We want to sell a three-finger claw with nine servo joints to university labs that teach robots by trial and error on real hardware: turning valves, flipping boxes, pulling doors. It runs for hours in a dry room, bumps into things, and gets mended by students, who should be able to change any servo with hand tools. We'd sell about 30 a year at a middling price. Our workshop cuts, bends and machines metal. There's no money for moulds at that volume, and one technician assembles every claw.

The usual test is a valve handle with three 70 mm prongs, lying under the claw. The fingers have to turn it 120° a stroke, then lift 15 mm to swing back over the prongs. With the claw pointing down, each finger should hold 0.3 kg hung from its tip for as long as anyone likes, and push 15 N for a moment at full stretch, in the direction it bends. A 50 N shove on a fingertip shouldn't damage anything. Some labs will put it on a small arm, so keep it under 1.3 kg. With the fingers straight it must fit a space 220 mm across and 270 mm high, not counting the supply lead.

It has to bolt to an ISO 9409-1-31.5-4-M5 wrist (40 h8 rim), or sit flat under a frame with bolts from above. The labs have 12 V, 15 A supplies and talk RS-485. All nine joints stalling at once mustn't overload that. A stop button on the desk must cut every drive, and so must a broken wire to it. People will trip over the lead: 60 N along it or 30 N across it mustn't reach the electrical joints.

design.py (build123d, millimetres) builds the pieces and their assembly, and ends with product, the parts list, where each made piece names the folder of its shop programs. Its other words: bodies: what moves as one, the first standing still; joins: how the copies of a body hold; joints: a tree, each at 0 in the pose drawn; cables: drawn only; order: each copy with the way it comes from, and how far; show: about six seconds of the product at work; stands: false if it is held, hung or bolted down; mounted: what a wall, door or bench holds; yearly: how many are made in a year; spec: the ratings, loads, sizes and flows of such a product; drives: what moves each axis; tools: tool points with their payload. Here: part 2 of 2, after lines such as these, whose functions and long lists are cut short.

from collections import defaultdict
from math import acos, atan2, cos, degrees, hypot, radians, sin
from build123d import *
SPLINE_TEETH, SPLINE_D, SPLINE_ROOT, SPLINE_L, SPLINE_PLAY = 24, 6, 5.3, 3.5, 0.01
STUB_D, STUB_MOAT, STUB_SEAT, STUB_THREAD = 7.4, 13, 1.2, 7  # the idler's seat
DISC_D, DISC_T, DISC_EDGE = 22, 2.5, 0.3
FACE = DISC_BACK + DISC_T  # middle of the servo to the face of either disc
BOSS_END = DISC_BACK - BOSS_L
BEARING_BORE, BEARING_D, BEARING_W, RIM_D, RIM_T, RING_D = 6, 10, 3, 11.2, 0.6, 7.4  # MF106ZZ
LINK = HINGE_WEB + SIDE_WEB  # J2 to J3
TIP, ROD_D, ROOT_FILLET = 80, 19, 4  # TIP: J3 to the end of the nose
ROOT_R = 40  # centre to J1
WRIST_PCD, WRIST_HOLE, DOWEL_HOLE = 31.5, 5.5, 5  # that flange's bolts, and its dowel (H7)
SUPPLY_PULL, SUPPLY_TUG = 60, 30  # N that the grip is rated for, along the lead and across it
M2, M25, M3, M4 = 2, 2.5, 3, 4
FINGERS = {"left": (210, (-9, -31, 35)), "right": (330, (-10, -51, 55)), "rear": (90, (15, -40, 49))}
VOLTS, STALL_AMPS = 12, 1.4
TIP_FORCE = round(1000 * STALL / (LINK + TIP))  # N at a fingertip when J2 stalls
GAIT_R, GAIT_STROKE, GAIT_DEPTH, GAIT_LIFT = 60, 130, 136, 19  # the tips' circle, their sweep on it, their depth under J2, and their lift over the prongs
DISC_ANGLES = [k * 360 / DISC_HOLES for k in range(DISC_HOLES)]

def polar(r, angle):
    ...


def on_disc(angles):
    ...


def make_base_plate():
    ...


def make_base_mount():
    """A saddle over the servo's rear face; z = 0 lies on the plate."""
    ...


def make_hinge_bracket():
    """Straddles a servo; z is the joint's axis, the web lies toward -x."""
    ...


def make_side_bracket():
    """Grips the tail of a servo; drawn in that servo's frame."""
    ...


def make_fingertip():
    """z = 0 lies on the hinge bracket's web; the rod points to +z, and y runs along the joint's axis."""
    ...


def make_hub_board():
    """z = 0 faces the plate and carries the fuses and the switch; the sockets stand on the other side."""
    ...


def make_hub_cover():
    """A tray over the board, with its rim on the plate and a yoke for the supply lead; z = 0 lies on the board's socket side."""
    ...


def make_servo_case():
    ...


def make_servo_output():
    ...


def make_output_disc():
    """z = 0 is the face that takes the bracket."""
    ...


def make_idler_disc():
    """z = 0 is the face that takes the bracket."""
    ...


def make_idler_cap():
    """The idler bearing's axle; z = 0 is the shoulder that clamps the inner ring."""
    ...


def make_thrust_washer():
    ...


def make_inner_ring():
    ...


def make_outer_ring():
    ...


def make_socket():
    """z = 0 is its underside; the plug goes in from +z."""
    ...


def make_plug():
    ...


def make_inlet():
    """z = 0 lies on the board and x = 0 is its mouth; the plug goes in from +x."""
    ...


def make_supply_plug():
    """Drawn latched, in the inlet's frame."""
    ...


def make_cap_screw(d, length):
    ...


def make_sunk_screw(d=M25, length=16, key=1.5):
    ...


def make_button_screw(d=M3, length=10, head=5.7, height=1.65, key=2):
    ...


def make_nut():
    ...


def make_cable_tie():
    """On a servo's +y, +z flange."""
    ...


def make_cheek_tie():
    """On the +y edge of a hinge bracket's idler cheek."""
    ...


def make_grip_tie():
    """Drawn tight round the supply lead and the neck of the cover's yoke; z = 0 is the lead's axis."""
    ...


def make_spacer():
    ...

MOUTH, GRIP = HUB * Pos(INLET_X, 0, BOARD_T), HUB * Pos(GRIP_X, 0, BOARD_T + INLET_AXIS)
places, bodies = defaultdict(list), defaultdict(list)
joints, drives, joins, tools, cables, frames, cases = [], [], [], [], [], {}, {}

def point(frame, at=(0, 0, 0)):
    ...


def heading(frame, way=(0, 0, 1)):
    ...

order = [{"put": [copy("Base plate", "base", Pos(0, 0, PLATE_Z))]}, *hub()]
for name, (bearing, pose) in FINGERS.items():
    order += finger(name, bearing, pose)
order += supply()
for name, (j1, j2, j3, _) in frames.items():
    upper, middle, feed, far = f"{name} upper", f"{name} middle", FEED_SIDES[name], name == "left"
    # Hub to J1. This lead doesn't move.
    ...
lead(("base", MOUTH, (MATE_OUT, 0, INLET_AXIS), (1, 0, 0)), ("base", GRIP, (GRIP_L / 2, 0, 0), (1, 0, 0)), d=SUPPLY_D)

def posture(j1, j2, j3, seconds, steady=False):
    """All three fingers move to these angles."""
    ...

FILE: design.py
def on_circle(part, lift=0):
    """J1, J2 and J3 that bring a tip to this part of its stroke (-0.5 to 0.5) round the claw's axis."""
    x, y = polar(GAIT_R, part * GAIT_STROKE)
    out, down = hypot(x - ROOT_R, y), GAIT_DEPTH - lift
    knee = acos((out ** 2 + down ** 2 - LINK ** 2 - TIP ** 2) / (2 * LINK * TIP))
    return degrees(atan2(y, x - ROOT_R)), -degrees(atan2(out, down) + atan2(TIP * sin(knee), LINK + TIP * cos(knee))), degrees(knee)


def stroke():
    """The tips swing back over the prongs, come down behind them, push them round, and lift."""
    parts = [k / 6 - 0.5 for k in range(1, 7)]
    return [posture(*on_circle(-0.5, GAIT_LIFT), 1), posture(*on_circle(-0.5), 0.25),
            *[posture(*on_circle(part), 0.2, True) for part in parts], posture(*on_circle(0.5, GAIT_LIFT), 0.25)]


if __name__ == "__main__":
    def each(piece, shape):
        return [place * shape for place in places[piece]]

    assembly = Compound(children=[
        *each("Base plate", make_base_plate()),  # Base plate
        *each("Base mount", make_base_mount()),  # Base mount
        *each("Servo case", make_servo_case()),  # Servo case
        *each("Servo output", make_servo_output()),  # Servo output
        *each("Thrust washer", make_thrust_washer()),  # Thrust washer
        *each("Output disc", make_output_disc()),  # Output disc
        *each("Idler disc", make_idler_disc()),  # Idler disc
        *each("Idler bearing outer ring", make_outer_ring()),  # Idler bearing outer ring
        *each("Idler bearing inner ring", make_inner_ring()),  # Idler bearing inner ring
        *each("Idler cap", make_idler_cap()),  # Idler cap
        *each("Side bracket", make_side_bracket()),  # Side bracket
        *each("Hinge bracket", make_hinge_bracket()),  # Hinge bracket
        *each("Fingertip", make_fingertip()),  # Fingertip
        *each("Hub board", make_hub_board()),  # Hub board
        *each("Hub cover", make_hub_cover()),  # Hub cover
        *each("Inlet", make_inlet()),  # Inlet
        *each("Supply plug", make_supply_plug()),  # Supply plug
        *each("Grip tie", make_grip_tie()),  # Grip tie
        *each("Bus socket", make_socket()),  # Bus socket
        *each("Spacer", make_spacer()),  # Spacer
        *each("Bus plug", make_plug()),  # Bus plug
        *each("Cable tie", make_cable_tie()),  # Cable tie
        *each("Cheek tie", make_cheek_tie()),  # Cheek tie
        *each("Screw M2x4", make_cap_screw(M2, 4)),  # Screw M2x4
        *each("Screw M2x6", make_cap_screw(M2, 6)),  # Screw M2x6
        *each("Screw M2.5x6", make_cap_screw(M25, 6)),  # Screw M2.5x6
        *each("Screw M2.5x12", make_cap_screw(M25, 12)),  # Screw M2.5x12
        *each("Screw M2.5x16", make_sunk_screw()),  # Screw M2.5x16
        *each("Screw M3x10", make_button_screw()),  # Screw M3x10
        *each("Nut M2.5", make_nut()),  # Nut M2.5
    ])

SERVO = "Dynamixel MX-28R bus servo, 12 V 1.4 A, 193:1, 2.5 N m, 12-bit absolute encoder"
BEARING = "flanged ball bearing MF106ZZ 6 x 10 x 3"
BLACK = "#17181b anodised"
DISC_THREADS = [{"male": False, "d": M2, "pitch": 0.4, "from": [x, y, 0], "to": [x, y, -DISC_T]} for x, y in on_disc(DISC_ANGLES)]

product = {
    "name": "Three-finger servo claw",
    "yearly": 30,
    "pieces": {
        "Base plate": {"folder": "base_plate", "material": "aluminium 6061-T6", "finish": BLACK},
        "Base mount": {"folder": "base_mount", "material": "aluminium 6061-T6", "finish": BLACK},
        "Side bracket": {"folder": "side_bracket", "material": "aluminium 5052-H32", "finish": BLACK},
        "Hinge bracket": {"folder": "hinge_bracket", "material": "aluminium 5052-H32", "finish": BLACK},
        "Fingertip": {"folder": "fingertip", "material": "PA12", "finish": "black plastic"},
        "Hub board": {"folder": "hub_board", "material": "FR4", "finish": "green plastic"},
        "Hub cover": {"folder": "hub_cover", "material": "PA12", "finish": "black plastic"},
        "Servo case": {"bought": SERVO, "finish": "#15171b plastic", "material": "PA6-GF30", "grams": 68,
                       "threads": [{"male": False, "d": M3, "pitch": 0.5, "from": [0, 0, BEARING_W - FACE + STUB_SEAT], "to": [0, 0, BEARING_W - FACE + STUB_SEAT + STUB_THREAD]}]},
        "Servo output": {"bought": SERVO, "finish": "steel", "material": "steel C45", "grams": 3,
                         "threads": [{"male": False, "d": M25, "pitch": 0.45, "from": [0, 0, BOSS_END + SPLINE_L], "to": [0, 0, BOSS_END - SPLINE_L]}]},
        "Output disc": {"bought": "horn of the Robotis set HN07-N101, 22 mm, 8 x M2", "finish": "aluminium", "material": "aluminium 6061-T6", "grams": 2.8, "threads": DISC_THREADS},
        "Thrust washer": {"bought": "thrust washer of the Robotis set HN07-N101", "finish": "black plastic", "material": "acetal (POM)", "grams": 0.2},
        "Idler disc": {"bought": "idler of the Robotis set HN07-I101, 22 mm, 8 x M2", "finish": "aluminium", "material": "aluminium 6061-T6", "grams": 1.8, "threads": DISC_THREADS},
        "Idler cap": {"bought": "cap of the Robotis set HN07-I101", "finish": "aluminium", "material": "aluminium 6061-T6", "grams": 0.3},
        "Idler bearing outer ring": {"bought": BEARING, "finish": "steel", "material": "bearing steel 100Cr6", "grams": 0.6},
        "Idler bearing inner ring": {"bought": BEARING, "finish": "steel", "material": "bearing steel 100Cr6", "grams": 0.25},
        "Bus socket": {"bought": "Molex SPOX 5267-04A socket, 4 pins, 3 A", "finish": "white plastic", "grams": 0.4},
        "Bus plug": {"bought": "Molex SPOX 5264-04 keyed plug, 4 pins, 3 A", "finish": "white plastic", "material": "PA6", "grams": 0.6},
        "Inlet": {"bought": "Molex Micro-Fit 3.0 header 43045-1000, keyed and latching, 10 pins, 5 A each", "finish": "black plastic", "grams": 2},
        "Supply plug": {"bought": "Molex Micro-Fit 3.0 receptacle 43025-1000, keyed and latching plug, 10 pins, 5 A each", "finish": "black plastic", "material": "PA6", "grams": 2},
        "Grip tie": {"bought": "cable tie 120 x 4.8, 220 N", "finish": "black plastic", "material": "PA6", "grams": 0.5},
        "Cable tie": {"bought": "miniature cable tie 71 x 1.8", "finish": "black plastic", "material": "PA6", "grams": 0.1},
        "Cheek tie": {"bought": "miniature cable tie 71 x 1.8", "finish": "black plastic", "material": "PA6", "grams": 0.1},
        "Spacer": {"bought": "nylon spacer 5 x 2.7 x 4", "finish": "black plastic", "material": "PA6", "grams": 0.1},
        "Screw M2x4": {"bought": "ISO4762 M2x4", "finish": "stainless steel"},
        "Screw M2x6": {"bought": "ISO4762 M2x6", "finish": "stainless steel"},
        "Screw M2.5x6": {"bought": "ISO4762 M2.5x6", "finish": "stainless steel"},
        "Screw M2.5x12": {"bought": "ISO4762 M2.5x12", "finish": "stainless steel"},
        "Screw M2.5x16": {"bought": "ISO10642 M2.5x16", "finish": "stainless steel"},
        "Screw M3x10": {"bought": "ISO7380 M3x10", "finish": "stainless steel"},
        "Nut M2.5": {"bought": "ISO4032 M2.5", "finish": "stainless steel"},
    },
    "bodies": dict(bodies),
    "joins": joins,  # every metal thread also takes thread locker, which isn't listed as a join
    "joints": joints,
    "drives": drives,
    "tools": tools,
    "cables": cables,
    "order": order,
    "show": [
        *stroke(), *stroke(),
        posture(0, -58, -5, 0.7), posture(0, -22, 68, 0.6),
        {"move": {joint["name"]: 0 for joint in joints}, "seconds": 0.5},
    ],
    "stands": False,
    "mounted": ["Base plate-1"],
    "spec": {"grams": 1100, "volts": VOLTS, "watts": round(VOLTS * STALL_AMPS * len(drives)), "mates": [["Base plate-1", f"PCD {WRIST_PCD}"]],
             "loads": [{"on": tool["on"], "at": tool["at"], "way": heading(frames[name][3], (0, 1, 0)), "newtons": TIP_FORCE} for name, tool in zip(FINGERS, tools)]
             + [{"on": "Hub cover-1", "at": point(GRIP), "way": heading(GRIP, way), "newtons": pull} for way, pull in (((1, 0, 0), SUPPLY_PULL), ((0, 0, 1), SUPPLY_TUG), ((0, 0, -1), SUPPLY_TUG), ((0, 1, 0), SUPPLY_TUG))]},
}
